Hand-over after the visit to a wafer reclaim line

They need a stacked dual spin rinse dryer: two separate spinning chambers, one above the other, that rinse wafers with deionized water and spin them dry. One must be able to run while the other is loaded.

**Load.** One standard PFA cassette per chamber: 25 wafers of 150 mm, slots 4.76 mm apart, 143 mm long, crossbar at one end, 1.2 kg loaded. It goes in and comes out by hand. They want 300 wafers an hour from the pair and up to 2,500 rpm. The rinse ends by time or at a set resistivity of the drain water.

**Place.** A bay 550 mm wide and 1,000 mm deep, reached on wheels through a 2,200 mm high door. At most 200 kg dry. No cassette may sit lower than 850 mm for loading. Doors must open past 90 degrees. The floor may be drilled for M10 anchors.

**Supplies.** 230 V single phase on a 16 A circuit. For each chamber:
- water at 1.7 to 2.1 bar, at most 8 L/min
- nitrogen at 2.1 to 2.4 bar, at most 200 L/min

Both come in 3/8 inch flared tube, and either may surge to 4 bar. The site's drain is 41.3 mm outside and 31.8 mm inside, its exhaust 38.1 mm.

**Cleanliness and safety.** Nothing wetted may rust or shed particles, and the lines are flushed with hydrogen peroxide. A door must stay shut while its rotor turns, also after an emergency stop or a loss of mains or gas. Nothing may restart by itself. A leak must not reach the electrics.

**Volume and maker.** 150 machines a year. The maker fabricates plastic and stainless wet-process equipment. It has no tooling for large mouldings or deep pressings, and a small crew builds each machine by hand.

# The design

## What the load and the bay demand

At 2,800 rpm, which leaves room over the 2,500 asked, the rotor turns at 293 rad/s. A 268 mm rim then runs at 39 m/s, and its hoop stress is 8,000 × 39² = 12 MPa. Bending of the front ring round its opening is still to be worked out; balance, drainage and the door are issues too.

A shrouded chamber comes out 390 mm wide, so two fit a 550 mm bay only one above the other.

## Choices that shape the machine

| Question | Chosen | Rejected, and why |
|---|---|---|
| Electrics | In a cabinet under both heads | On top: the lower opening would drop by 712 mm, to 245 mm above the floor |
| Rotor axis | Rising 10° to the door | Vertical: the upper mouth would lie near 1,780 mm, and the lower needs a cassette's length free above it. Level: no fall to a rear drain; 10° gives 36 mm over the 206 mm bowl |
| Drive | Motor on the rotor's shaft | 2:1 belt: halves the torque, but the motor must run at 5,600 rpm, and the belt wears and sheds dust |
| Stopping upright | Gas cylinder on a heart cam | Holding by motor: needs a live drive and an absolute angle signal, which neither the tachometer nor the motor's Hall sensors give |
| Door lock | The inflated door seal | Separate latch: left out as a second mechanism beside a seal that is needed anyway; wrongly, as a burst seal frees the door |

## Bowl, rotor and an off-centre load

The bowl is 296 mm inside, 14 mm a side round the rotor. The rotor has an 8 mm front ring and an 8 mm rear plate, joined by bent rods and rails. At the corners of the cassette's opening the ring keeps 13 mm of steel.

The load's centre lies 3 mm below the axis, so that spinning presses the wafers into their slots. That costs 1.2 kg × 0.003 m × 293² = 309 N at full speed, which welded weights on plate and ring balance. An empty rotor is out of balance by the same amount.

PTFE sleeves cover the two retainer rods, so wafers touch no steel.

## Drive and upright stop

A frameless motor of 1.4 N m sits between a 6006 and a 6005 bearing. With an estimated 0.08 kg m² it reaches 2,000 rpm in 0.08 × 209 / 1.4 = 12 s. A gas-fed labyrinth, a weep hole and a PTFE lip guard the bearings from water.

At 2.1 bar the 25 mm cylinder pushes with 103 N, less 20 N of return spring. The follower arm passes this on nearly one to one, and the cam rises 20 mm in half a turn: 83 × 0.020 / π = 0.5 N m turns the rotor upright.

## Door that locks by its seal

The seal is 287 mm across in a 290 mm bore. Vented, it clears by 1.5 mm; inflated, it bulges into the bore. A check valve traps its gas through an emergency stop or a supply loss. A pressure switch behind that valve and a door switch lie in series with the drive's enable. After an emergency stop or a loss of mains the contactor needs its reset button, and then Start.

## Water and gas

Eight 1.3 mm swirl nozzles pass an estimated 7 L/min; eight 0.9 mm gas nozzles pass about 150 L/min at 2.1 bar. A 375 W heater could warm that gas by 375 / (0.003 kg/s × 1,040) = 120 K; a thermostat holds it lower.

Each piloted valve is shut by a 71 N spring. A 4 bar surge lifts its 10 mm stem with only 31 N. Opening takes 88 N, and 1.4 bar under the 32 mm piston gives 102 N.

Each head stands in a pan with 14 mm kerbs. Its gutter and hose lead leaks down behind the cabinet. A drain box keeps the resistivity probe's tip under water behind a 24 mm weir.

## Pieces, materials and processes at 150 a year

| Family | Material | Process, and what it asks |
|---|---|---|
| Frame | 304 tube, 3 mm wall | Sawn, drilled, TIG-welded |
| Outriggers | 304, 8 mm | Laser-cut, welded to the frame |
| Panels, trays, shrouds | PP, mostly 6, 10 and 15 mm | Routed, hot-gas welded; flat pieces |
| Access panel | PP 10 mm | Bent hot, 30 mm inside radius |
| Bowl shell | 316L, 2 mm | Spun; 10 mm outer corner |
| Bowl ring and hub | 316L | Turned, welded to the shell |
| Rotor discs | 316L, 8 mm | Laser blanks, turned true |
| Rotor rods | 316L, 8 mm | Bent from drawn rod |
| Motor housing, shaft | 6061, 17-4PH | Turned; shaft seats ground in one holding |
| Valve block, poppets | PVDF, PTFE | Milled; turned |
| Water nozzles, vanes | PVDF | Small injection mouldings, 2,400 of each a year |
| Door seal | FKM | Compression-moulded, base bonded in |
| Door window | PC, 6 mm | Routed |
| Controller and power boxes | 304, 5052 aluminium, galvanised and painted steel, 1.5 mm; controller fronts 2 mm | Laser-cut and bent |

Bought: castors, anchoring feet, motor parts, drives, bearings, solenoids, switches, heating elements, filters, probes, hoses and fittings.

## Building it from the bench up

1. Weld the frame with its outriggers; wire the power tray on the bench.
2. Weld and electropolish bowls and rotors; balance each rotor with its load.
3. Build the motors and join each to its bowl.
4. Insert the rotor, tighten its draw bolt from behind, hang the door. Set the unit on its four rubber mounts on the base plate, where valves and gas heater already stand.
5. Fit the cabinet's floor with its controllers, then shelf, deck, access panel and sides. Slide the lower head into the frame from the front and add its shroud; then the spacer, and the upper head with its shroud.
6. Fit monitor box, covers, leak hoses and cables.

## Check against the brief

| Target | Verdict |
|---|---|
| Bay 550 × 1,000 mm | Met: 530 over the side outriggers (478 over the screw heads, 515 with castors turned out), 855 deep over the drain outlets, about 930 with cable loops |
| Door 2,200 mm | Met: 1,959 |
| 200 kg dry | To be weighed; estimate: two heads 98, frame with castors, feet and outriggers 37, cabinet 33, electrics 15, monitor box 4 = 187 kg, which leaves 13 for the door bolts, covers and sensors |
| Loading at 850 mm or higher | Met: the lower rotor's sill is at 957, and the cassette's inner end rests above 925 |
| Doors past 90° | Met: 110°; still over 100° if the bay's walls reach past the machine's front |
| 2,500 rpm | Motor and drive are rated for 2,800; once the ring's bending is worked out, the loaded rotor is to be spin-tested |
| 300 wafers an hour | To be tested; an 8 minute cycle gives 375 |
| Rinse by time or resistivity | Hardware provided; control program to be written and tested |
| Water 8, gas 200 L/min | To be tested; estimates 7 and 150 to 180 |
| 16 A circuit | Met: 2 × (4.5 controller + 2 drive) = 13 A; whether the machine's own 13 A breaker holds this when warm is to be worked out |
| 4 bar surge | Valves stay shut by calculation; bodies, fittings and the door seal, which has no regulator, to be pressure-tested |
| Cassette, tube, drain, exhaust and M10 anchor fits | Met: 3/8 inch flares, drain 41.3 / 31.8, exhaust 38.1, anchor holes 11; the cassette has 148 mm for its 143, but its fit in the 192 × 194.5 mm opening is to be tried |
| Clean wetted parts | Materials suit; particle count to be tested |
| Door shut while turning | Missed: a burst seal frees the door. Stops and supply losses are designed for, the seal's hold to be tested |
| No self-restart | Met for emergency stops and mains by the contactor circuit; after a loss of gas it rests on the control program, to be written and tested |
| Leaks kept from the electrics | Pan and hose guard the cabinet, to be tested. Missed in the heads: solenoids and 230 V heater terminals lie open to spray from the rinse line, and their covers aren't in the model yet |
| One runs while the other is loaded | Met: each has its own controller, drive and valves |

Weak spots, all still open; the model still lacks the remedies of the first and the last, which are the door bolts with their interlock to the drive, and the leak sensors and unbalance switches:
- With a burst seal the door is free while the rotor brakes: about 0.08 × 209 / 2 = 8 s from 2,000 rpm, 12 s from 2,800, and longer when it coasts after an emergency stop or a loss of mains. Before release each door needs a bolt, shut by a spring and drawn by power only at standstill, and the drive's enable must wait until it is home. To be worked out are its place and its catch in the door, a standstill signal that does not rest on the control program, a release by tool for when the mains are off, and a wire for its coil: the only empty pins in the head's plug part the mains from the low voltages.
- The machine is tall and narrow. On its castors alone, 160 mm from the middle, it would tip sideways at about 9°. Four outriggers on the base's sides stand 265 mm from the middle, 8 mm over the floor, so that it must lean about 15° to tip, to be confirmed by tilting it; two more reach 73 mm ahead of the base. They help against a push more than on a slope: the machine leans atan(8 / 105) = 4° before the side ones touch, so a floor that slopes sideways by about 10° still tips it. All are welded on, as the bay leaves 10 mm a side and no spanner would reach them there. They scrape on ramps steeper than 3°. Unbolted, about 150 N at the upper door may still rock the machine. It must be anchored before use. The buyer has yet to state the slopes and sills on its way in; ramps over 3° or sills over 8 mm call for a wider transport frame that lifts the outriggers clear.
- The upper rotor's axis is at 1,595 mm, a high reach for short operators; the buyer is to say whether they need a step.
- The drain's floor lies 27 mm below the rotor's rim and the flow needs an estimated 23. A 4 bar surge drives 7 × √(4 / 1.9) = 10 L/min; its depth must be calculated, and the drain widened if it reaches the rotor.
- No sensor reports a leak or an empty rotor. Each head must gain a leak sensor in its pan and an unbalance switch that stops the drive.

design.py (build123d, millimetres) builds the pieces and their assembly, and ends with product, the parts list, where each made piece names the folder of its shop programs. Its other words: bodies: what moves as one, the first standing still; joins: how the copies of a body hold; joints: a tree, each at 0 in the pose drawn; stops: copies that meet at the end of a range; loops: pins that close a linkage; springs: their two ends; order: each copy with the way it comes from, and how far; show: about six seconds of the product at work; yearly: how many are made in a year; spec: the ratings, loads, sizes and flows of such a product; drives: what moves each axis; tools: tool points with their payload; harnesses: wires and cables with their ends, holds and runs, cut to length. Part 1 of 7:

FILE: design.py
"""Stacked dual spin rinse dryer for two cassettes of 25 wafers of 150 mm."""
import math

from build123d import *


UP = (Align.CENTER, Align.CENTER, Align.MIN)
DOWN = (Align.CENTER, Align.CENTER, Align.MAX)
SIDES = (-1, 1)


def polar(r, angle):
    return r * math.cos(math.radians(angle)), r * math.sin(math.radians(angle))


def grid(xs, ys):
    return [(x, y) for x in xs for y in ys]


def four(x, y):
    return grid((-x, x), (-y, y))


def row(count, pitch, middle=0):
    return [middle + (k - (count - 1) / 2) * pitch for k in range(count)]


def shifted(points, by):
    return [(by[0] + x, by[1] + y) for x, y in points]


def slope(angle):
    return math.tan(math.radians(angle))


# ---------------------------------------------------------------- sizes
CLEAR = {3: 3.4, 4: 4.5, 5: 5.5, 6: 6.6, 8: 9, 10: 11}  # clearance holes
G14, G18 = 13.16, 9.73  # pipe threads ISO 228
PITCH = {3: 0.5, 4: 0.7, 5: 0.8, 6: 1, 8: 1.25, 10: 1.5, G18: 0.907, G14: 1.337, 16: 1.5, 20: 1.5, 25: 1.5, 32: 1.5}
CORE = {d: round(d - pitch, 1) for d, pitch in PITCH.items()}  # tapping drills
K5, SLIP, PRESS = 0.01, 0.03, 0.02  # on the diameter: bearing seats, sliding pilots, dowel holes
PP, PP_THICK, PP_THIN, EDGE_R = 10, 15, 6, 4  # polypropylene plate, and its rounded edges

# Frame; y = 0 is the front face of the uprights
TUBE, TUBE_WALL, BASE_TUBE, CAP_T = 25, 3, 40, 2
INNER = 196  # half the room between the uprights
OUTER = INNER + TUBE
HALF = INNER + BASE_TUBE
BASE_FRONT = -107
REAR = 495
POST_X, POST_Y, POST_TOP = INNER + TUBE / 2, (TUBE / 2, REAR - TUBE / 2), 1779
CASTOR_H, CASTOR_PAD = 100, (84, 76, 8)
CASTORS, CASTOR_POSE = grid((-190, 190), (BASE_FRONT + 50, REAR - 50)), (-90, 180, 0, 0)
BASE_TOP = CASTOR_H + CASTOR_PAD[2] + TUBE
LEVELLER_PITCH, LEVELLER_BOSS, LEVELLER_INSET = 350, (20, 30), 5  # the levelling feet stand just clear of the castors' swing, and within the base
LEVELLERS = grid(row(2, 2 * (HALF - LEVELLER_INSET) - BASE_TUBE), row(2, LEVELLER_PITCH, (BASE_FRONT + REAR) / 2))
OUTRIGGER_T, OUTRIGGER_GAP, OUTRIGGER_REACH = 8, 8, (29, 73)  # thickness, room over the floor, and reach beyond the base's sides and front
OUTRIGGER_Y, OUTRIGGER_X = (100, 290), (-100, 100)  # at the sides and at the front, clear of the castors' swing and the anchors
FLOOR_TOP, SHELF_TOP, DECK_TOP = BASE_TOP + PP_THICK, 700, 845
HEAD_Z = (DECK_TOP, 1384)  # undersides of the lower and the upper head
RAIL_SCREWS, FLOOR_RAIL_Y = (-166, 166), (-46, 430)
SIDE_SCREW_Z, BACK_SCREW_Z, SPACER_SCREW_Z = (200, 490, 780), (180, 470, 760), (1275, 1335)

# Cabinet
PANEL_Y, PANEL_HALF, KINK_Z, PANEL_LEAN, SIDE_PROUD = -176, 220, 595, 9, 2
SILL_TOP, SILL_BACK = 160, BASE_FRONT + 1 + PP
DECK_FRONT, CHEEK_T = -138, 12
LUG_Y, LUG_TOP, FOOT_H, PANEL_WAY = -78, 245, 26, (0, *polar(1, 135))
KEEPER_Y, HANGER, HANGER_FLARE = -122, (18, 24, 7), 35  # the hanger reaches behind and above its pin, and has a flared slot
LATCHES = [(s * 176, 740) for s in SIDES]
LATCH_FACE, LATCH_CUT, LATCH_PIVOT, LATCH_SWING = (36, 80), (30, 72), (0, 26, -4), 60
HOOK_SEAT, HOOK_T, HOOK_W, HOOK_TAIL, HOOK_SET = (0, 29, -32), 4, 14, 8.5, 4
POCKET, POCKET_Y, CARD = (234, 176, 8), (-108, -299), (192, 150, 0.5)
POCKET_RIM, POCKET_GAP, POCKET_SCREWS = 10, 4, four(111.5, 78)
SIDE_PIN, SIDE_PIN_HOLE = (-115, 518), 5.9
ISOLATOR_Z, GROMMETS, CABLE_HOLES = 530, grid((-140, 140), [600]), grid((-100, 100), [400])
GROMMET_HOLE, CABLE_SLOT = 50, 14

# Controller rack and controllers; a controller's origin is the middle of its front face
RACK_AT, RACK_TILT, RACK_STEP = (-90, 474), 30, (119, -36)
RACK_T, RACK_Y, APRON_H, APRON_SCREWS = 10, (-55, 255), 102, [(-92, 25), (92, 25)]
FASCIA, FASCIA_SCREWS = (283, 100, 2), four(136.5, 42)
RACK_IN = FASCIA[0] / 2 - RACK_T
BEARER_DEEP = 240
TIMER_X, TIMER_Y, STEP_LAMP_Y = row(3, 31, -79), -17, 4
KNOBS = [(x, -18) for x in row(3, 31, 25)]
DISPLAY_AT, METER_AT, SELECT_AT = (-79, 27), (25, 27), (-119, 28)
ROCKERS, FUSES = [(104, 29), (104, -22)], [(89, 0), (119, 0)]
TIMER_CUT, DISPLAY_CUT, METER_CUT, ROCKER_CUT = (26, 19), (53, 20), (44, 17), (27, 15)
SHEET = 1.5
CASE, CASE_LIP, CASE_SCREW_Z = (254, 240, 90), 25, 14
LOGIC_BOARD, LOGIC_AT, LOGIC_HOLES = (220, 80), (0, 95), grid((-105, 16, 105), (-35, 35))
RELAY_BOARD, RELAY_AT = (120, 70), (-55, 178)
SUPPLY_AT, SUPPLY_SCREWS, STANDOFF_H, BOARD_T = (64, 186), four(37, 31), 8, 1.6
CASE_SOCKET, CASE_INLET, INLET_CUT = (-70, 55), (0, 60), (27, 31)
SIGNAL_SOCKETS, SIGNAL_SOCKET_H, CASE_EARTH, SUPPLY_TIE = [(50, 62), (85, 62)], 12, (117, 105), (6, -18)  # to the drive and to the monitor
SUPPLY, SUPPLY_STRIP = (99, 82, 30), (42, 16)  # x and height of its terminal screws
PANEL_DEEP = {"Thumbwheels": 32, "Step lamp": 16, "Select switch": 18, "Time display": 30, "Speed meter": 38, "Rocker frame": 26, "Fuse holder": 32, "Blanket fuse holder": 32,
              "Mains inlet": 20, "Drive outlet": 22}
TIMER_BUTTONS, PUSH_TRAVEL, DISPLAY_WINDOW = grid(row(3, 8), (-8, 8)), 1.2, (44, 13)
ROCKER_WELL, PADDLE, ROCKER_SWING = (24.4, 12.4), (8.4, 10, 13), 40  # the paddle's hub, width and length
METER_WELL, METER_PIVOT_Z, METER_R, METER_SWING, METER_TICKS = (42, 15), -27, 32, 60, 21
DRIVE, DRIVE_X, DRIVE_SCREWS = (112, 150, 50), (-72, 52), [(0, -55), (0, 55)]
DRIVE_BUSHES = [(s * 34, -DRIVE[1] / 2 - 5, 24) for s in SIDES]  # motor cable, mains cord
CONTROL_BUSH = (0, DRIVE[1] / 2 + 5, 24)
BREAKER, TERMINAL, TERMINAL_X, BRIDGE_Y = (35.6, 85, 44, 68), (6.1, 48, 30, 40), row(15, 6.2, 45.8), row(3, 6)
FEED_BLOCK, FEED_X, CONTACTOR_X, TOGGLE, TOGGLE_Z, TOGGLE_SWING = (17.8, 85, 44, 50), row(2, 18, -58), -20, (28, 10, 13), 65, 60
POWER_BOX, POWER_Y, POWER_FOOT = (268, 190, 92), -25, 8
POWER_FEET, DIN_Y, DIN_SCREWS = grid((-115, 115), (20, 165)), 65, (-85, 85)
POWER_GLANDS, DRIVE_OUTLETS, OUTLET_CUT = grid(row(4, 38, -38), [40]), grid(row(2, 38, 74), [40]), (25, 32.5)
TRAY_EARTH, WALL_EARTHS, COVER_EARTH_AT, FRAME_EARTH_Z, RISER_Z = (112, 60), grid([120], (65, 30)), (160, 45), 770, row(8, 120, 1345)
POWER_TIE, RAIL_TIE_Y = (-115, 65), (398, 350)
COVER_SCREW_Y = {CASE: (15, 210), POWER_BOX: (15, 75)}  # the power cover's are all within reach from the front

# Monitor box
TOP_FRONT, TOP_VISOR, TOP_REAR = -30, -76, 200
TOP_H = 175
TOP_SCREWS, TOP_BACK_Z, TOP_GLANDS = grid((-150, 150), (70, 165)), (30, 145), [(x, 60) for x in row(5, 64)]
MONITOR_X, MONITOR_Z, BEZEL, MONITOR_FACE = 93, 83, (143, 114, 6), (133, 103, 2)
MONITOR_SCREWS, MONITOR_SLEEVE, INSERT = four(62, 47), 10, (4, 4)
LCD_AT, LCD_CUT, KEYS, KEY_CUT = (-14.5, 16.5), (57, 21), [(35, 16.5), (35, -16.5)], (23, 23)
STOP_Z, LEGEND, LEGEND_Z, LEGEND_R = 81, (76, 16, 1.5), 21, 2
KEY_CAP, KEY_TRAVEL = (21, 21), 0.5
RESET_AT = (115, 40)  # the reset button in the right side

# Head housing; z = 0 is the tray's underside
HEAD_HALF, HEAD_H, HEAD_FRONT, TILT = 185, 400, -117, 10
HEAD_REAR, SERVICE_TOP, SHROUD_SCREW_Y, SHROUD_BACK_Z = 520, 110, (100, 400), row(3, 115, 250)
BROW_Y = HEAD_FRONT + (HEAD_H - PP) * slope(TILT)
SPACER_Y, SPACER_SEAM, SPACER_Z = -28, -133, HEAD_Z[0] + HEAD_H + 3
SPACER_SHIM = (15, 5.3, 2)  # the spacer slides in with this much room a side, which is then packed at its screws
SPACER_IN = INNER - SPACER_SHIM[2] - PP
AXIS_Y, AXIS_Z = -68, 211  # where the rotor's axis leaves the faceplate
BED_T, MOUNT_H = 4, 20
BED_TOP = PP_THICK + BED_T
MOUNT_X, MOUNT_Y = (-115, 115), (-45, 148)
GAS_INLET, HEAD_SOCKET, DRIVE_SOCKET = (135, 47), (85, 75), (-85, 88)  # nitrogen, 28 pins, motor
TRAY_REAR, KERB, KERB_Y, RELIEF_DEEP = HEAD_REAR - PP, (4, 14), -75, 9  # the kerb's thickness and height, and its front
KERB_X = HEAD_HALF - 0.5 - KERB[0]
GUTTER_HALF, GUTTER_Y, GUTTER_FLOOR, SPOUT, SPOUT_AT = 26, (95, 494), 4, (32, 27, 50), (-85, 18)  # the tray's own drain
LEAK_HOSE_D, LEAK_BEND, LEAK_GRIP, LEAK_END_Z = 38, 50, 25, 60  # from each spout down to the site's floor drain
LEAK_X, LEAK_CLIP_Z, LEAK_CLIP = (SPOUT_AT[0], -215), ((230, 540), (230, 690)), (42, 16, 34)  # a clip's outside, width and height to the hose's axis
LEAK_CLIPS, LEAK_CLIP_FOOT = [(x, z) for x, heights in zip(LEAK_X, LEAK_CLIP_Z) for z in heights], 6.7
SOCKET_ROWS, SOCKET_PITCH, CUPS_DEEP, COUPLING = (3, 4, 5, 4, 5, 4, 3), 4, 14, (40, 18)  # the coupling thread is M40
BED_EARTHS, BRACKET_EARTH, STUD_FLANGE, RING_T = [(100, 380), (150, 185)], (110, -112), 0.8, 0.8  # earth studs, and a ring terminal

# A head's cable tie mounts, by the harness that they hold: x, y and the bundle's direction. All
TIE_MOUNT, RIM_MOUNT, CYLINDER_TIE_Z, BANK_TIE_Y = (19, 19, 4.6), (12.5, 12.5), -29, -18
BED_TIES = {"heater": [(100, 440, 90), (-55, 222, 90)], "panel": [(170, y, 90) for y in (440, 320, 200, 80)],
            "seal": [(-170, 335, 90), (-170, 225, 90), (-150, -5, 90)], "seal switch": [(-128, 25, 90)], "purge": [(-80, 225, 90)]}
BRACKET_TIES = {"heater": [(70, -81, 0), (-55, -81, 0)], "purge": [(-100, -58, 0)]}
FACE_TIES = {"buttons": [(x, -183, 0) for x in (120, 0, -120)], "lamps": [(171, -70, 90), (171, 110, 90), (95, 168, 0), (-95, 168, 0)]}
RIM_TIES = {"lamps": [(175.5, 10, 90), (40, 172, 0)]}  # small ones, between the bowl ring and the faceplate's edge

# Faceplate, bowl and door; the origin is on the axis in the faceplate's front, z points out through the door
FACE_HALF, FACE_Y, FACE_T = 182, (-195, 179), 3
LAMPS, PLUG_AT = [(-160, y) for y in (171, 155.5, 140)], (-120, 171)
BUTTONS, REED_AT = [(-152, -158), (152, -158)], (161, 65)
STUDS = [polar(161, a) for a in (30, 90, 150, 210, 330)]
MOUTH, BOWL_D, RING_FRONT = 290, 300, 12
RING_D, RING_BACK, BOWL_T, BOWL_BACK, BOWL_R = 336, -9, 2, -196, 10
HUB_D, HUB_BACK, HUB_PLUG, HUB_SCREWS = 140, -210, 60, [polar(62, a) for a in range(45, 360, 90)]
COLLAR_D, COLLAR_FRONT, LABYRINTH_Z, LABYRINTH = 44, -186, (-191.5, -197), (27.6, 32, 2.5)  # bore, grooves' diameter and width
PURGE_Z, PURGE_GROOVE, WEEP_D, WEEP_Z = -202, 4, 3, -207.3
LIP_ROOM_D, LIP_ROOM_Z, LIPSEAL_Z, SPIGOT_BACK = 44, -205.5, -216.5, -217.5
SADDLE_Z, LEG_T, LEG_HALF, LEG_FOOT = -24, 4, 135, 48
DRAIN_Y, DRAIN_D, DRAIN_BORE, DRAIN_FRONT, DRAIN_END = -143, 35, 31, -166, -228  # the stub runs on under the bowl's belly as a trough
HOSE_D, HOSE_Z, HOSE_FALL, INLET_RING, INLET_GLAND = 42, 26, 3, 2.5, (39, 3.2)  # the O-ring's cord round the drain inlet, and its recess
DOOR_D, DOOR_FLATS, DOOR_T, WINDOW_D, DOOR_SCREWS = 330, (-141, 148), 10, 190, four(95, 95)
LEAF_Z, LEAF_T = 18, 2.5  # the steel plate that carries the door
DOOR_Z = LEAF_Z + LEAF_T
HANDLE_X, HANDLE_HALF, HANDLE_Z = (150, 165), 72, 52
HINGE_X, HINGE_Z, HINGE_HALF, HINGE_BAR_X, HINGE_BAR_T, DOOR_SWING = -165, 26, 73, (-173, -154), 20, 110
LEAF_SCREWS, BRACKET_SCREWS = [(HINGE_X, y) for y in row(3, 53)], [(-176.5, y) for y in (-53, 53)]
BRACKET_HALF, BRACKET_T, HINGE_LUG = 86, 13.5, 8
HINGE_PIN, HINGE_SCREW, HINGE_KEY = 6, (8, 20), 4
FEED_AT, FEED_Z, BARB_THREAD = (HINGE_X, 10 - BRACKET_HALF), 8, 5  # the door seal's gas passes through the hinge bracket
MAGNET_AT, BUMPER_AT = (155, 65), (155, -66)
CHANNEL_D, CHANNEL_BORE, CHANNEL_BACK, PANE_D, PANE_T = 286, 200, -2, 230, 6
PANE_RING, PANE_GROOVE = (210, 3), (4.2, 2.3)  # O-ring and its groove
SEAL_ROOT, SEAL_D, SEAL_Z, SEAL_FEED = 277, 287, (0, 12), (215, 15)  # the feed: its angle and height
SEAL_CROWN, SEAL_WALL, SEAL_BASE, SEAL_R, SEAL_STRETCH = 1, 1.2, 2, 1.5, 0.6
SEAL_STEM, SEAL_STEM_OUT = (2.5, 1.5, 12), 3.4  # outside, bore and length, and how far it stands out of the channel's floor
SEAL_DUCT, SEAL_DUCT_AT, SEAL_DUCT_WAY = (SEAL_STEM[0] - 0.05, 14), (*polar(SEAL_ROOT / 2, SEAL_FEED[0]), 6), (*polar(-polar(1, 40)[0], SEAL_FEED[0]), polar(1, 40)[1])
STEM_MOUTH = Vector(SEAL_DUCT_AT) - Vector(SEAL_DUCT_WAY) * SEAL_STEM_OUT

# Manifolds
MANIFOLD_ANGLES, PAD_R, PAD_Z = (60, 120), 158, -100
MANIFOLD, GASKET_T, GALLERY_D, GALLERY_Z, NOZZLE_HOLE = (32, 160, 23), 1.5, 8, 12.5, 12.5
NOZZLES, MANIFOLD_SCREWS = [(0, y) for y in row(8, 18)], grid((-11.5, 11.5), row(3, 72))
WATER_NOZZLE, GAS_NOZZLE = (8, 10, 3.2, 1.3), (6, 8, 2.5, 0.9)  # thread, hexagon, chamber and orifice
NOZZLE_STUD, NOZZLE_RELIEF, NOZZLE_HEX, NOZZLE_FLOOR, NOZZLE_TIP, NOZZLE_MOUTH = 7, 2, -7, -8, -11, 4.3
VANE_D, VANE_H, VANE_Z, VANE_SLOT, VANE_ANGLE = 4, 4, -5, (1.4, 1.3), 30
VANE_STEM = (1.3, GALLERY_Z + GALLERY_D / 2 - 0.6 - VANE_Z - VANE_H / 2)  # from the vane's middle
BLANKET_ANGLES, BLANKET_ARC, BLANKET_Z = (-8, 188), 75, (-184, -32)

# Rotor, upright
ROTOR_POSE = (95, 0)
ROTOR_D, ROTOR_T, ROTOR_FRONT, ROTOR_FLOOR, PLUG_D = 268, 8, -12, -172, 34
ROTOR_ROOM = ROTOR_FRONT - ROTOR_T - ROTOR_FLOOR
OPENING = [(52, 81), (96, 81, 12), (96, -40, 80), (53, -79, 3), (53, -98, 4)]  # right half, for a 150 mm cassette
OPENING_TOP = 96.5
ROD_D, ROD_BEND, ROD_TOE, RETAINER_D, SLEEVE_D = 8, 12, 16, 10, 12
SLEEVE_PLAY, SLEEVE_GRIP, SLEEVE_NOSE = 0.2, 0.08, (10.8, 7)  # a sleeve in its lug and on its rod, and its tapered end
RETAINER_KNURL = 10  # next to the plate, so that the sleeve cannot creep off
RODS = [(s * x, y) for s in SIDES for x, y in ((83, 34), (83, -28), (56, -66))]
RETAINERS = [(s * 37, 71.5) for s in SIDES]  # they hold the wafers' centres below the axis
RETAINER_LUG, LUG_NOSE = (32, 24), (4, 16)  # reach from the rod, and width
FOOT_RAIL, FOOT_RAIL_AT, TOP_RAIL, TOP_RAIL_AT = (10, 15), (45, -95.5), (20, 3), (94, 83)
FOOT_RAIL_LEAD = (3, 10, 30)  # what the lead-in takes off the outer side and off the top, and its length
STOP_PAD, STOP_PAD_AT, REST_PIN, REST_PINS = (20, 16, 4), (77, 69), 6, [(s * 62, 0) for s in SIDES]  # the cassette's crossbar end lies on these
WAFER_DROP, LOAD_KG = 3, 1.2  # a PFA cassette with 25 wafers
COUNTERWEIGHT, COUNTERWEIGHT_AT = (13.5, 20, 10), (-3, 117)  # behind the plate
RING_WEIGHT, RING_WEIGHT_AT = (34, 20, 10), (13.5, 117)  # behind the ring: the two balance the loaded rotor in both planes
PLATE_TRIMS = [polar(89, a) for a in range(0, 360, 90)]
DIMPLE_D, DIMPLES, TRIM_HOLE, WEIGHTS, TRIM_SCREW = 13, [(-47, 116), (13, 124), (32, 120)], (20, 114), [(-59, -106), (-40, -116)], (-23, -115)

# Motor and positioner, along the same axis. All
SHAFT_NOSE, SHAFT_END, SOCKET_D, SOCKET_DEEP, DRIVE_PIN_Z, STUB_RING_Z, TAIL_D = -184, -376, 20, 30, -188, -203, 20
NOSE_D, TRACK_D, DRIVE_PIN, DRIVE_PIN_OUT, DRIVE_SLOT = 27, 29.9, (5, 20), 13, (5.05, 7.5)  # the pin's end from the axis; its slot's width and depth
FRONT_BEARING, FRONT_BEARING_Z, BEARING_FLOAT = (30, 38, 55, 13), -233, 0.3  # 6006: bore, inner ring, outside, width
REAR_BEARING, CAP_BACK = (25, 32, 47, 12), -338  # 6005
MOTOR_FRONT, MOTOR_FLANGE, MOTOR_D, STATOR_Z, MOTOR_SOCKET_Z = HUB_BACK - LEG_T, 10, 110, -262, -305
MOTOR_BACK = CAP_BACK + REAR_BEARING[3]
SOCKET_REACH, SOCKET_H, LEAD_R, LEAD_TOP, HALL_TOP = 11, 22, 36.5, 33.5, 21
CAP_SCREWS = [polar(48.5, a) for a in range(45, 360, 90)]
CAM_HUB_Z, CAM_Z, CAM_T, CAM_LOW, CAM_HIGH, CAM_SCREW_Z = -356, -371.5, 7, 20, 40, -362
CAM_HUB_D, CAM_RIM, CAM_SPOKE, CAM_WINDOW_R = 2 * CAM_LOW - 1, 3, 8, 3.5  # the cam's two windows leave a rim round them and a spoke between them
DISC_D, DISC_SLOTS, DISC_SCREWS = 82, 30, [polar(16, a) for a in row(3, 90)]  # clear of the cam's windows
FORK_X, FORK_SCREWS = -47, [(-47, -10.5), (-47, 10.5)]
ROLLER_X, ROLLER_D, ROLLER_W, POSITIONER_STROKE = 50, 16, 12, 21.5
ROLLER_TREAD, ROLLER_RACE, ROLLER_WASHER = 11, 8, 12.5  # NATR 5
ARM_PIVOT, LINK_PIN_AT, ARM_R, ARM_T, ARM_PLAY, ARM_ROOT, ARM_SWING = (39, 45), (65, 4), 7, 20, 0.4, 32, 27.1  # the follower arm is forked as far as its root
ARM_PIN, ARM_BUSH, ARM_POST_D, ROD_EYE = 5, (8, 10), 14, (20, 6, 14)  # the eye's width, its nose and its slot's length
ARM_BACK = CAM_Z - ARM_T / 2
CYLINDER_X, CYLINDER, CYLINDER_SCREWS, ROD_OUT = 86, (39.5, 39.5, 64), four(13, 13), 6  # ISO 21287, bore 25
CYLINDER_PORT = (0, CYLINDER[1] / 2, 6 - CYLINDER[2])

# Valves, heater, filter and drain box, each about the middle of its underside. All
BLOCK, BLOCK_AT, VALVE_Y = (40, 170, 75), (-140, 337), (54, 18, -18, -54)  # rinse, manifold purge, idle purge, drying gas
SUPPLY_Z, SEAT_Z, OUTLET_Z, STEM_RING_Z, PISTON_Z, PILOT_Z = 15, 37, 43, 51, 59, 52
PILOT_DUCT, PILOT_DUCT_X, FLOW_SWITCH_Y = 3, 11.5, -36  # from a pilot port up through its cylinder's floor; the heater's pressure switch on the gas outlet
STEM_D, PISTON_D, VALVE_LIFT, VALVE_CAP_T, SPRING_Z = 10, 32, 3, 21, (67, 93)
POPPET_NOSE, STEM_GROOVE, PISTON_GROOVE = 8.5, 7.35, 28.45  # the O-rings are squeezed by 11%
VALVE_SPRING = (12, 1.6, 9, 38.5)  # outside, wire, active coils, free length
SEAT_D, JET_SUNK, JET_HEAD, JET_SHANK, JET_BORE = 6.5, 2.5, (6, 2), (4, 8), 1.2
BLOCK_SCREWS, VALVE_CAP_SCREWS, TAPPING_D = four(15, 72), grid((-15, 15), row(3, 36)), 4
BLOCK_BORE, RINSE_BORE, CHECK_VALVE, CHECK_Y, CHECK_FEED = 7, 8, (7, 15), 32, 5  # the check valve's size, its shoulder, and the bore that feeds it
CHECK_GRIP, CHECK_DRILL = 0.08, (CHECK_VALVE[0] - 0.2, CHECK_Y - 0.6)  # its interference, and the hole that the seat is reamed from
INLET_PIPE, INLET_FLATS, PIPE_SPIGOT, PIPE_STUD = (22, 115), (19, 12), (18, 8), 12
PIPE_RING, PIPE_GROOVE, PIPE_RING_Z = (15, 1.5), (15.6, 2), -4.5  # the O-ring on the spigot is squeezed by 20%
BANK, BANK_AT, SOLENOID_Y, BANK_SCREWS = (28, 184, 21), (-55, 403), row(6, 20, 22), [(8, -86), (8, 86)]
SWITCH_Y = -49  # the supply's pressure switch
SEAL_BLOCK, SEAL_BLOCK_AT, SEAL_BLOCK_SCREWS = (BANK[0], 34, BANK[2]), (-164, 115), [(-9, 12), (9, -12)]
BANK_FEED_Z, BANK_PORT_Z, SOLENOID_H = 6, 13, 38
LOCK_VALVE_H, TEE_H, BRANCH = 28, 20, (10, 18)  # a side port's height over the seat, and its reach
HEATER, HEATER_AT, HEATER_FOOT, HEATER_SCREWS = (42, 100, 43), (65, 320), 10, [(-16.5, -40), (16.5, 40)]
HEATER_WEB, HEATER_FLANGE, CARTRIDGE_OUT = 24, 4, 5  # the cartridge's cold end stands out
HEATER_TUBE, TUBE_SHRINK = (17.5, 130), 0.04  # the interference, of which 0.02 is left at 170 C
CARTRIDGE, CARTRIDGE_Z, GAS_Z, GAS_BORE, HEATER_CORE, THERMOSTAT_Y = (10, 100), 7.5, 24.5, CORE[G14], (10, 105), (25, -5)
CORE_MITRE, HEATER_EARTH, SHIELD, TRAY_RELIEF = 30, (0, -35), (52, 130, 44), 32
FILTER_AT, FILTER_D, FILTER_Z, FILTER_END, CLIP_SCREW = (135, 320), 50, 28, 75, (-35, 0)
FLARE_H, PUSH_IN_H, PILOT_H, BARB_H, BULKHEAD_REACH = 36, 15, 16.7, 5, 32
SWITCH_H, THERMOSTAT_H, TAB_PITCH, LAMP_DEEP, REED_DEEP = 32, 14, 9, 18, 30
SUMP, SUMP_ROOM, SUMP_R, SUMP_Z, SUMP_LID_T = (110, 110, 86), (84, 86), 14, -32, 10
SUMP_SCREWS, LID_SCREWS, WEIR_Y, WEIR_H, WEIR_BLEED = [(-47, 49), (47, 49)], four(48.5, 32), -7, 24, 3
OUTLET_D, OUTLET_BORE, OUTLET_DROP, OUTLET_LONG, OUTLET_AT, PROBE_AT, PROBE_H = 41.3, 31.8, 40, 80, (-16, 18), (26, -27), 28  # 1-5/8 inch drain
EXHAUST_D, EXHAUST_LONG, EXHAUST_AT = 38.1, 44, (18, 18)  # 1-1/2 inch exhaust

# Bought units, to their makers' sizes
MOTOR_OD, MOTOR_GAP_D, MOTOR_GAP, MOTOR_BORE = 85, 63, 0.6, 51  # the stator's outside and bore, the air gap, the magnet ring's bore
MOTOR_STACK, MOTOR_OVERHANG, MOTOR_COILS, MOTOR_SLOTS, MOTOR_POLES = 13, 5.5, (65.6, 80.6), 18, 20
LOCKNUT_D, LOCKNUT, LIPSEAL_OD, LIPSEAL_W = 25, (38, 33, 12), 47, 7  # the nut's outside, pressing face and width
MOUNT_D, MOUNT_PLATE, MOUNT_STUD, MOUNT_BUSH = 25, 2, 10, (9.4, 7)
MOUNT_WASHER, COVER_WASHER, CLINCH_NUT, CLINCH_SHANK = (12, 6.4, 0.5), (6, 3.2, 0.4), (6.3, 1.5), (4.2, 0.9)
CASTOR_D, CASTOR_W, CASTOR_HUB, CASTOR_AXLE, CASTOR_OFF = 75, 25, 32, 8, 30
CASTOR_PLATE, CASTOR_PT, CASTOR_BOLTS = (77, 67), 2.5, grid(row(2, 61.5), row(2, 51.5))
CASTOR_T, CASTOR_RACE, CASTOR_RH, KING_PIN = 2.5, 50, 9, 10  # the fork's sheet, the swivel bearing's diameter and height
LEVELLER_H, LEVELLER_STUD, LEVELLER_HEX, LEVELLER_BALL = 24, (10, 80), (13, 6), (14, -14)  # the hexagon's top over the floor; the ball's diameter and centre
LEVELLER_D, LEVELLER_RIM, ANCHOR_LUG = 50, 6, (42, 30)  # the lug's hole from the stud, and its width
CASE_WALL, LID_H, LID_SCREW = 2.5, 26, (3, 33, 2.5)  # moulded switch cases; the screw's thread, length and counterbore
ESTOP_H, ESTOP_RISE, ESTOP_TRAVEL, ESTOP_CONTACTS = 53, 39, 5, 22
ESTOP_CASE, ESTOP_POSTS, ESTOP_FIXINGS, ESTOP_ENTRY = (68, 68, ESTOP_H - LID_H, ESTOP_H), four(27, 27), four(14, 27), 14
ESTOP_COLLAR, ESTOP_HEAD, ESTOP_STEM = (29.5, 11), (40, 19), 18
ISOLATOR_CASE, ISOLATOR_POSTS, ISOLATOR_FIXINGS = (100, 300, 80 - LID_H, 80), four(43, 143), four(36, 122)
ISOLATOR_BLOCK, ISOLATOR_POLES_Z, ISOLATOR_SHAFT, ISOLATOR_ENTRY_Y = (44, 30, 50), 36, 8, 118
ISOLATOR_Y, BREAKER_Y, BREAKER_RAIL = -75, 35, (50, 14)  # the switch and the breaker in their case, and the length and height of its rail
FLAP, FLAP_WALL, FLAP_HINGE, FLAP_PIN, FLAP_SWING = (50, 60, 17), 2, (35, 4), 3, 110  # the hinge from the window's middle and over the lid
BUTTON_BARREL, BUTTON_THREAD_L, BUTTON_HEAD, BUTTON_D, BUTTON_TRAVEL = 22, 16, (25, 2.2), 17, 3
BUTTON_DEPTH, BUTTON_TAB_L, BUTTON_TAB_PITCH = 30, 7, 5.5
POT_BODY, POT_BUSH, POT_SHAFT, POT_FLAT, POT_LEN = (16.5, 8.5), (7, 7), 6, 1.5, 20
POT_TAB_Y, POT_LUG, POT_REACH = 7.8, 5, 17.5
KNOB, KNOB_CAP, KNOB_Z = (23, 16, 14, 19), (12, 0.5), 3  # skirt, root, tip and height

# ---------------------------------------------------------------- nets
# The 28 pins between a controller and its head: net, colour, amps.
# Mains has the first row to itself; the second holds only the earth, and parts it from the low voltages by 8
SOLENOID_NETS, LAMP_NETS = ("DRY", "IDLE", "PURGE", "RINSE", "SEAL", "POSITION"), ("HEATER_LAMP", "POWER_LAMP", "SEALED_LAMP")
HEAD_PINS = {1: ("HEATER", "brown", 1.7), 2: ("N", "blue", 4.3), 3: ("BLANKETS", "brown", 2.6), 4: ("PE", "green-yellow", 0)} | dict(enumerate([
    ("+24V", "red", 0.18), *[(net, "violet", 0.03) for net in SOLENOID_NETS],
    ("+5V", "orange", 0.03), ("TACH", "white", 0.01), ("GND", "black", 0.03), ("GAS", "grey", 0.01), ("GND", "black", 0.01),
    ("+24V", "red", 0.06), *[(net, "pink", 0.02) for net in LAMP_NETS],
    ("GND", "black", 0.03), ("START", "white", 0.01), ("STOP", "grey", 0.01), ("DOOR", "violet", 0.02), ("SEALED", "yellow", 0.02)], 8))
HEAD_OUTPUTS, HEAD_INPUTS = (*SOLENOID_NETS, *LAMP_NETS, "HEATER", "BLANKETS"), ("TACH", "GAS", "START", "STOP", "DOOR", "SEALED")

# The boards' connectors: their places, and their nets from pin 1 on. All
DECADES, BCD = [f"DECADE{k}" for k in range(1, 10)], ("BCD1", "BCD2", "BCD4", "BCD8")
DRIVE_NETS, MONITOR_NETS, PROBE_NETS = ("DEMAND", "GND", "RUN", "SEALED"), ("+5V", "GND", "PURE"), ("CELL", "RETURN", "TEMPERATURE", "GND")
LOGIC_HEADERS = {
    **{f"J{k + 1}": ((x, -18), (*DECADES[3 * k:3 * k + 3], *BCD)) for k, x in enumerate(row(3, 24, -72))},
    **{f"J{k + 4}": ((x, -26), ("GND", f"SPEED{k + 1}", "+5V")) for k, (x, _) in enumerate(KNOBS)},
    "J7": ((-101, -3), ("SELECT", "GND")), "J8": ((-84, -3), ("STEP1", "GND", "STEP2", "GND", "STEP3", "GND")), "J9": ((-75, 10), ("+5V", "GND", "CLOCK", "DATA")),
    "J10": ((30, -3), ("METER", "GND")), "J11": ((75, -3), ("MANUAL", "GND", "AUTO")),
    "J12": ((48, 30), DRIVE_NETS), "J13": ((70, 30), MONITOR_NETS), "J14": ((88, 30), ("+5V", "GND"))}
RELAY_HEADERS = {"J2": ((-30, 12), [HEAD_PINS[pin][0] for pin in range(8, 20)]), "J3": ((-30, 1), [HEAD_PINS[pin][0] for pin in range(20, 29)]), "J4": ((38, 20), ("+24V", "GND"))}
LINK, LOGIC_LINK_AT, RELAY_LINK_AT = (*[f"{net}_ON" for net in HEAD_OUTPUTS], "GND", *HEAD_INPUTS, "GND", "GND"), (-80, 26), (-25, -27)
MAINS_BLOCK, MAINS_BLOCK_AT = ("L_HEATER", "HEATER", "L_BLANKETS", "BLANKETS", "BLANKETS"), (29, -26)
MONITOR_HEADERS, PIN_PITCH = {"J1": ((-40, 32), MONITOR_NETS), "J2": ((38, 32), PROBE_NETS)}, 2.54


# ---------------------------------------------------------------- features
def rect(x0, x1, y0, y1, r=0):
    return [(x0, y0, r), (x1, y0, r), (x1, y1, r), (x0, y1, r)]


def centred(size, r=0, at=(0, 0)):
    return rect(at[0] - size[0] / 2, at[0] + size[0] / 2, at[1] - size[1] / 2, at[1] + size[1] / 2, r)


def symmetric(right):
    return [*right, *[(-p[0], *p[1:]) for p in reversed(right)]]


def outline(corners):
    """A sketch through corners (x, y) or (x, y, radius)."""
    if sum(a[0] * b[1] - b[0] * a[1] for a, b in zip(corners, [*corners[1:], corners[0]])) < 0:
        corners = corners[::-1]
    with BuildSketch() as sketch:
        Polygon(*[c[:2] for c in corners], align=None)
        for x, y, r in [c for c in corners if len(c) > 2 and c[2]]:
            fillet(sketch.vertices().sort_by_distance((x, y, 0))[0], r)
    return sketch.sketch


def folded(path, t, r):
    """The section of a bent sheet: one face follows path, the metal lies to its left, r is the inside radius."""
    points = [Vector(*p) for p in path]
    left = [Vector(0, 0, 1).cross(b - a).normalized() for a, b in zip(points, points[1:])]
    near, far = [], []
    for p, a, b in zip(points, [left[0], *left], [*left, left[-1]]):
        q, turn = p + (a + b) * (t / (1 + a.dot(b))), a.cross(b).Z
        radii = (0, 0) if abs(turn) < 1e-6 else (r + t, r) if turn > 0 else (r, r + t)
        near.append((p.X, p.Y, radii[0]))
        far.append((q.X, q.Y, radii[1]))
    return outline(near + far[::-1])


def level(points, z):
    return [(x, y, z) for x, y in points]


def drill(places, d, depth, along=(0, 0, -1), mode=Mode.SUBTRACT):
    with Locations(*[Plane(p, z_dir=along).location for p in places]):
        Cylinder(d / 2, depth, align=UP, mode=mode)


def boss(places, d, height, along=(0, 0, 1)):
    drill(places, d, height, along, Mode.ADD)


def tap(places, d, depth, along=(0, 0, -1)):
    """A blind thread, its core drilled two pitches deeper."""
    drill(places, d, depth, along)
    drill(places, CORE[d], depth + 2 * PITCH[d], along)


def countersink(places, d, angle=90):
    with Locations(*places):
        Cone(0, d / 2, d / 2 / slope(angle / 2), align=DOWN, mode=Mode.SUBTRACT)


def pad(corners, z0, z1, mode=Mode.ADD):
    extrude(Plane.XY.offset(z0) * outline(corners), amount=z1 - z0, mode=mode)


def pocket(corners, z0, z1):
    pad(corners, z0, z1, Mode.SUBTRACT)


def turn(profile, mode=Mode.ADD):
    """Revolves corners (diameter, z) or (diameter, z, radius) about z."""
    revolve(Plane.XZ * outline([(p[0] / 2, *p[1:]) for p in profile]), Axis.Z, mode=mode)


def hexagon(across):
    return [polar(across / math.sqrt(3), a) for a in range(0, 360, 60)]


def plate(corners, t, *holes, windows=()):
    """A flat piece from z = 0 to t; holes are (diameter, places)."""
    with BuildPart() as piece:
        pad(corners, 0, t)
        if windows:
            extrude(Sketch([outline(window).face() for window in windows]), amount=t, mode=Mode.SUBTRACT)
        for d, places in holes:
            drill(level(places, t), d, t)
    return piece.part


def turned(profile):
    with BuildPart() as piece:
        turn(profile)
    return piece.part


def sleeve(d, bore, length):
    return turned([(bore, 0), (d, 0), (d, length), (bore, length)])


def disc(d, t):
    return turned(rect(0, d, 0, t))


# ---------------------------------------------------------------- frames of the modules
def facing(y, x=0, z=0):
    """A plate's sketch as (x, z), its thickness from y toward the viewer."""
    return Pos(x, y, z) * Rot(90, 0, 0)


def sideways(x, t, z=0):
    """A pair of plates whose sketch is (y, z), from x to x + t on each side."""
    return [Pos(0, 0, z) * Plane.YZ.offset(at).location for at in (-x - t, x)]


def aimed(at, way):
    return Plane(at, z_dir=way).location


def spots(points, z=0):
    return [Pos(x, y, z) for x, y in points]


def on(frames, *places):
    return [frame * place for frame in frames for place in places]


def point(frame, x=0, y=0, z=0):
    return tuple((frame * Pos(x, y, z)).position)


def way(frame, direction):
    return tuple(Vector(point(frame, *direction)) - frame.position)


FLIP, LAY = Rot(180, 0, 0), Rot(-90, 0, 0)
BOWL = Pos(0, AXIS_Y, AXIS_Z) * Rot(90 - TILT, 0, 0)
HEADS = [Pos(0, 0, z) for z in HEAD_Z]
BOWLS = on(HEADS, BOWL)
ROTORS = [bowl * Rot(0, 0, a) for bowl, a in zip(BOWLS, ROTOR_POSE)]
PORT = [Rot(0, 0, a - 90) * Pos(0, PAD_R, PAD_Z) * LAY for a in MANIFOLD_ANGLES]
PORTS = on(BOWLS, *PORT)
CYLINDERS = on(BOWLS, Pos(CYLINDER_X, 0, CAM_Z) * Rot(0, -90, 0))
BLOCKS = on(HEADS, Pos(*BLOCK_AT, BED_TOP))
VALVES = on(BLOCKS, *[Pos(0, y, 0) for y in VALVE_Y])
BANKS = on(HEADS, Pos(*BANK_AT, BED_TOP))
SEAL_BLOCKS = on(HEADS, Pos(*SEAL_BLOCK_AT, BED_TOP))
HEATERS = on(HEADS, Pos(*HEATER_AT, BED_TOP + SHEET + HEATER_FOOT))
FILTERS = on(HEADS, Pos(*FILTER_AT, BED_TOP))
SUMPS = on(HEADS, Pos(0, HEAD_REAR + SUMP[1] / 2, SUMP_Z))
KINK = Pos(0, PANEL_Y, KINK_Z)
SKIRT = Rot(90 + PANEL_LEAN, 0, 0)  # the leaning part of the access panel
LATCH_FRAMES = [facing(PANEL_Y, x, z) for x, z in LATCHES]
POCKETS = [KINK * SKIRT * Pos(0, y, 0) for y in POCKET_Y]
RACK = Pos(0, *RACK_AT) * Rot(90 - RACK_TILT, 0, 0)
FASCIAS = [RACK, RACK * Pos(0, *RACK_STEP)]
CASES = on(FASCIAS, Pos(0, -CASE[2] / 2, -FASCIA[2]) * LAY)
RACK_TOP = RACK_STEP[0] + CASE[2] / 2 + 3 + PP_THIN
DRIVE_SHELF = RACK * Pos(0, RACK_TOP - PP_THIN, RACK_STEP[1] - 12) * LAY
DRIVE_SPOTS = [(x, DRIVE[1] / 2 + 2) for x in DRIVE_X]
POWER = Pos(0, POWER_Y, SHELF_TOP + POWER_FOOT)
TOP = Pos(0, 0, HEAD_Z[1] + HEAD_H)
MONITORS = [TOP * facing(TOP_FRONT, s * MONITOR_X, MONITOR_Z) for s in SIDES]
STATION = TOP * facing(TOP_FRONT - BEZEL[2], 0, STOP_Z)
RESET = TOP * Plane((HEAD_HALF + PP, *RESET_AT), (0, 1, 0), (1, 0, 0)).location
ISOLATOR = Pos(0, REAR + PP_THIN, ISOLATOR_Z) * Rot(0, 0, 180) * Rot(90, 0, 0)
SWITCH_FACE, BREAKER_SEAT = ISOLATOR * Pos(0, ISOLATOR_Y, ISOLATOR_CASE[3]), ISOLATOR * Pos(0, BREAKER_Y, BREAKER_RAIL[1])
BREAKER_WINDOW = ISOLATOR * Pos(0, BREAKER_Y, ISOLATOR_CASE[3])


# ---------------------------------------------------------------- frame
def box_tube(w, length, plane=Plane.XY, both=False):
    extrude(plane * outline(centred((w, TUBE), TUBE_WALL)), amount=length / (1 + both), both=both)
    extrude(plane * outline(centred((w - 2 * TUBE_WALL, TUBE - 2 * TUBE_WALL))), amount=length / (1 + both), both=both, mode=Mode.SUBTRACT)


def base_tube(length):
    with BuildPart() as tube:
        box_tube(BASE_TUBE, length, Plane.YZ, both=True)
        pad(symmetric([(length / 2, -BASE_TUBE / 2), (length / 2 - BASE_TUBE, BASE_TUBE / 2)]), -TUBE, TUBE, Mode.INTERSECT)  # mitres
    return tube.part


def make_base_end():
    return base_tube(2 * HALF)


def make_base_side():
    with BuildPart() as tube:
        add(base_tube(REAR - BASE_FRONT))
        drill([(x, LEVELLER_INSET, -TUBE / 2) for x in row(2, LEVELLER_PITCH)], CLEAR[LEVELLER_STUD[0]], TUBE_WALL, (0, 0, 1))
    return tube.part


def upright(back_holes):
    with BuildPart() as tube:
        box_tube(TUBE, POST_TOP - CAP_T - BASE_TOP)
        drill([(TUBE / 2, 0, z - BASE_TOP) for z in SIDE_SCREW_Z + SPACER_SCREW_Z], 5, TUBE, (-1, 0, 0))
        for z in back_holes:
            drill([(0, TUBE / 2, z - BASE_TOP)], 5, TUBE_WALL, (0, -1, 0))
    return tube.part


def make_front_upright():
    return upright(())


def make_rear_upright():
    return upright(BACK_SCREW_Z)


def make_upright_cap():
    return plate(centred((TUBE, TUBE), TUBE_WALL), CAP_T)


def make_cross_rail():
    with BuildPart() as tube:
        box_tube(TUBE, 2 * INNER, Plane.YZ, both=True)
        drill([(x, 0, TUBE / 2) for x in RAIL_SCREWS], 5, TUBE_WALL)
    return tube.part


def make_side_rail():
    with BuildPart() as tube:
        box_tube(TUBE, REAR - 2 * TUBE, Plane.XZ, both=True)
        drill([(0, 0, -TUBE / 2)], 3, TUBE_WALL, (0, 0, 1))  # vent for welding
    return tube.part


def make_castor_pad():
    return plate(centred(CASTOR_PAD, 5), CASTOR_PAD[2], (8, CASTOR_BOLTS))


def outrigger(reach):
    """Welded under and against a base tube; it catches the machine when that leans over its castors."""
    foot, heel = OUTRIGGER_GAP - BASE_TOP + TUBE, 4 - BASE_TUBE
    return plate([(heel, 0), (0, 0), (0, TUBE - TUBE_WALL), (8, TUBE - TUBE_WALL), (reach, foot + 30, 6), (reach, foot, 6), (reach - 20, foot, 6), (heel, -12)], OUTRIGGER_T)


def make_side_outrigger():
    return outrigger(OUTRIGGER_REACH[0])


def make_front_outrigger():
    return outrigger(OUTRIGGER_REACH[1])


def make_leveller_boss():
    """Its foot is run down on site, so that the bowls drain and the machine does not creep on its castors."""
    return sleeve(LEVELLER_BOSS[0], LEVELLER_STUD[0], LEVELLER_BOSS[1])

# ---------------------------------------------------------------- cabinet
def make_side_panel():
    front, top = PANEL_Y - SIDE_PROUD, DECK_TOP + SIDE_PROUD
    return plate([(BASE_FRONT, BASE_TOP), (REAR, BASE_TOP), (REAR, top), (front, top, 12), (front, KINK_Z, 40)], PP_THICK,
                 (CLEAR[5], grid(POST_Y, SIDE_SCREW_Z)), (SIDE_PIN_HOLE, [SIDE_PIN]))


def make_back_panel():
    """The cables slip into their holes through slots from its edges, so it goes on and comes off with all of them plugged in."""
    vents = [centred((120, 8), 3.5, at) for at in grid((-70, 70), (*row(4, 20, 330), *row(4, 20, 765)))]
    with BuildPart() as panel:
        add(plate(rect(-HALF, HALF, BASE_TOP, DECK_TOP - 1), PP_THIN, (CLEAR[5], grid((-POST_X, POST_X), BACK_SCREW_Z)), (GROMMET_HOLE, GROMMETS), (4, LEAK_CLIPS),
                  (16, [(0, ISOLATOR_Z + ISOLATOR_ENTRY_Y)]), (CLEAR[4], shifted(ISOLATOR_FIXINGS, (0, ISOLATOR_Z))), windows=vents))
        for s, (x, z) in zip(SIDES, GROMMETS):
            pocket(rect(x, s * HALF, *row(2, CABLE_SLOT, z)), 0, PP_THIN)
    return panel.part


def make_floor():
    return plate(rect(1 - INNER, INNER - 1, SILL_BACK, REAR - 1), PP_THICK, (CLEAR[5], grid(RAIL_SCREWS, FLOOR_RAIL_Y)))


def make_sill():
    return plate(rect(-PANEL_HALF, PANEL_HALF, 0, SILL_TOP - BASE_TOP), PP)


def ramp(y, above):
    """A point over the 45 degree line on which the access panel's feet slide in behind the sill."""
    return y, SILL_TOP + above - (y - SILL_BACK)


def make_foot_lug():
    return plate([ramp(LUG_Y, FOOT_H + 0.5), ramp(LUG_Y + 20, FOOT_H + 0.5), (LUG_Y + 20, LUG_TOP), (LUG_Y, LUG_TOP)], CHEEK_T)


def deck_plate(rails, *holes):
    shape = symmetric([(OUTER, DECK_FRONT), (OUTER, -1), (INNER - 1, -1, 3.5), (INNER - 1, REAR - 1)])
    return plate(shape, PP_THICK, (CLEAR[5], grid(RAIL_SCREWS, rails)), *holes)


def make_deck():
    return deck_plate(POST_Y)


def make_shelf():
    return deck_plate(POST_Y[1:], (4, [(x, y + POWER_Y) for x, y in POWER_FEET]), (60, CABLE_HOLES))


def make_shelf_cheek():
    return plate(rect(DECK_FRONT, -1, 0, DECK_TOP - PP_THICK - SHELF_TOP), CHEEK_T)


def make_latch_keeper():
    return plate(centred((40, PP)), PP_THIN)


def make_access_panel():
    drop = KINK_Z - SILL_TOP
    with BuildPart() as panel:
        extrude(Plane.YZ * folded([(0, DECK_TOP - PP - KINK_Z), (0, 0), (drop * slope(PANEL_LEAN), -drop)], PP, 30), amount=PANEL_HALF, both=True)
        for x, z in LATCHES:
            extrude(Plane.XZ * outline(centred(LATCH_CUT, 3, (x, z - KINK_Z))), amount=-PP, mode=Mode.SUBTRACT)
        drill([point(SKIRT, x, y + at) for at in POCKET_Y for x, y in POCKET_SCREWS], CLEAR[3], PP, way(SKIRT, (0, 0, -1)))
    return panel.part


def make_panel_ledge():
    with BuildPart() as ledge:
        pad(rect(-PANEL_HALF, PANEL_HALF, PANEL_Y, DECK_FRONT - 0.2), 0, PP)
        fillet(ledge.edges().group_by(Axis.Z)[-1].sort_by(Axis.Y)[0], EDGE_R)
    return ledge.part


def panel_back(z):
    """A point on the back of the access panel's leaning part."""
    return PANEL_Y + PP / math.cos(math.radians(PANEL_LEAN)) + (KINK_Z - z) * slope(PANEL_LEAN), z


def make_panel_foot():
    """Drops between sill and foot lug."""
    return plate([ramp(SILL_BACK - 1, 0.3), (*ramp(LUG_Y + 3, 0.3), 3), (*ramp(LUG_Y + 16, FOOT_H), 3), (*ramp(LUG_Y - 6, FOOT_H), 4), (LUG_Y - 20, LUG_TOP - 10),
                  panel_back(LUG_TOP - 10), panel_back(SILL_TOP + 8)], CHEEK_T)


def make_panel_hanger():
    """Its wide mouth finds the pin in the side panel, whether the panel is slid down or stood on its feet and swung in."""
    (y, z), (reach, rise, slot) = SIDE_PIN, HANGER
    with BuildPart() as hanger:
        with BuildSketch():
            add(outline([panel_back(z - reach), (y + reach, z - reach), (y + reach, z + rise, 4), panel_back(z + rise)]))
            SlotCenterPoint((y + reach, z - reach), SIDE_PIN, slot, mode=Mode.SUBTRACT)
            add(outline([SIDE_PIN, (y + reach, z - reach), (y + reach, z + slot / 2 + reach * slope(HANGER_FLARE)), (y, z + slot / 2)]), mode=Mode.SUBTRACT)
        extrude(amount=CHEEK_T)
    return hanger.part


def make_latch_hook():
    """From the lever's arm up behind the keeper, against which it is set in its slot."""
    reach = KEEPER_Y + PP + 0.1 + HOOK_T - PANEL_Y + HOOK_SEAT[2]
    rise = DECK_TOP - PP_THICK - 1.5 - LATCHES[0][1] - HOOK_SEAT[1]
    with BuildPart() as hook:
        extrude(Plane.YZ * folded([(-HOOK_TAIL, 0), (reach, 0), (reach, rise)], HOOK_T, HOOK_T), amount=HOOK_W / 2, both=True)
        with BuildSketch():
            SlotCenterToCenter(HOOK_SET, CLEAR[4], rotation=90)
        extrude(amount=HOOK_T, mode=Mode.SUBTRACT)
    return hook.part


def make_card_pocket():
    w, h, t = POCKET
    with BuildPart() as piece:
        pad(centred(POCKET, 2), 0, t)
        pocket(rect(POCKET_RIM - w / 2, w / 2 - POCKET_RIM, POCKET_RIM - h / 2, h, 3.5), 0, POCKET_GAP)
        drill(level(POCKET_SCREWS, t), 3, t)
    return piece.part


def make_card():
    return plate(centred(CARD), CARD[2])


def make_spacer_front():
    return plate(rect(SPACER_SEAM, INNER, 0, HEAD_Z[1] - SPACER_Z), PP)


def make_spacer_end():
    return plate(rect(-INNER, SPACER_SEAM, 0, HEAD_Z[1] - SPACER_Z), PP)


def make_spacer_cheek():
    return plate(rect(SPACER_Y + PP, REAR, 0, HEAD_Z[1] - TUBE - 1 - SPACER_Z), PP, (CLEAR[5], grid(POST_Y, [z - SPACER_Z for z in SPACER_SCREW_Z])))


def make_spacer_back():
    return plate(rect(-SPACER_IN, SPACER_IN, 0, HEAD_Z[1] - TUBE - 1 - SPACER_Z), PP)


# ---------------------------------------------------------------- rack, controllers, power box
def make_rack_side():
    def edge(up, out):
        return point(RACK, 0, up, out)[1:]
    front, rear = RACK_Y
    lower, upper, step = -FASCIA[2], RACK_STEP[1] - FASCIA[2], RACK_STEP[0] - FASCIA[1] / 2 - 4
    chin = edge(-CASE[2] / 2 - PP, lower)
    brow = edge(RACK_TOP, upper)
    with BuildPart() as side:
        pad([(front, FLOOR_TOP), (rear, FLOOR_TOP), (rear, brow[1] - (rear - brow[0]) * slope(RACK_TILT)), brow, (*edge(step, upper), 3.5), edge(step, lower), chin,
             (front, chin[1] - (front - chin[0]) * slope(RACK_TILT), 3.5)], 0, RACK_T)
        pocket([(front + 35, 195, 6), (rear - 40, 195, 6), (front + 35, 335, 6)], 0, RACK_T)
        tap([(*point(frame, 0, y, lower)[1:], RACK_T / 2) for frame in FASCIAS for _, y in FASCIA_SCREWS[:2]], 4, 16, (*way(RACK, (0, 0, -1))[1:], 0))
    return side.part


def make_rack_apron():
    return plate(rect(-RACK_IN, RACK_IN, 0, APRON_H), RACK_T, (CLEAR[5], APRON_SCREWS))


def make_rack_cleat():
    return plate(rect(-120, 120, 0, 40), PP_THICK, (5, APRON_SCREWS))


def make_rack_runner():
    return plate(rect(-10, 10, 0, BEARER_DEEP), PP)


def make_drive_shelf():
    return plate(rect(-RACK_IN, RACK_IN, 0, BEARER_DEEP), PP_THIN, (CLEAR[4], [(x + u, y + v) for x, y in DRIVE_SPOTS for u, v in DRIVE_SCREWS]))


def make_rack_wing():
    return plate(centred((40, 112)), PP)


def sheet_tray(size, hole):
    """Bottom, two low sides and a rear wall."""
    w, d, h = size
    extrude(Plane.XZ * folded([(-w / 2, CASE_LIP), (-w / 2, 0), (w / 2, 0), (w / 2, CASE_LIP)], SHEET, SHEET), amount=3 * SHEET - d)
    extrude(Plane.YZ * folded([(0, 0), (d, 0), (d, h - 2)], SHEET, SHEET), amount=w / 2 - 3 * SHEET, both=True)
    drill(cover_holes(size), hole, 2 * w, (-1, 0, 0))


def cover_holes(size):
    return [(size[0], y, CASE_SCREW_Z) for y in COVER_SCREW_Y[size]]


def cover_screws(size, out=SHEET):
    return [aimed((s * (size[0] / 2 + out), y, z), (s, 0, 0)) for s in SIDES for _, y, z in cover_holes(size)]


def board_holes(size, at=(0, 0)):
    return [(at[0] + x, at[1] + y) for x, y in four(size[0] / 2 - 5, size[1] / 2 - 5)]
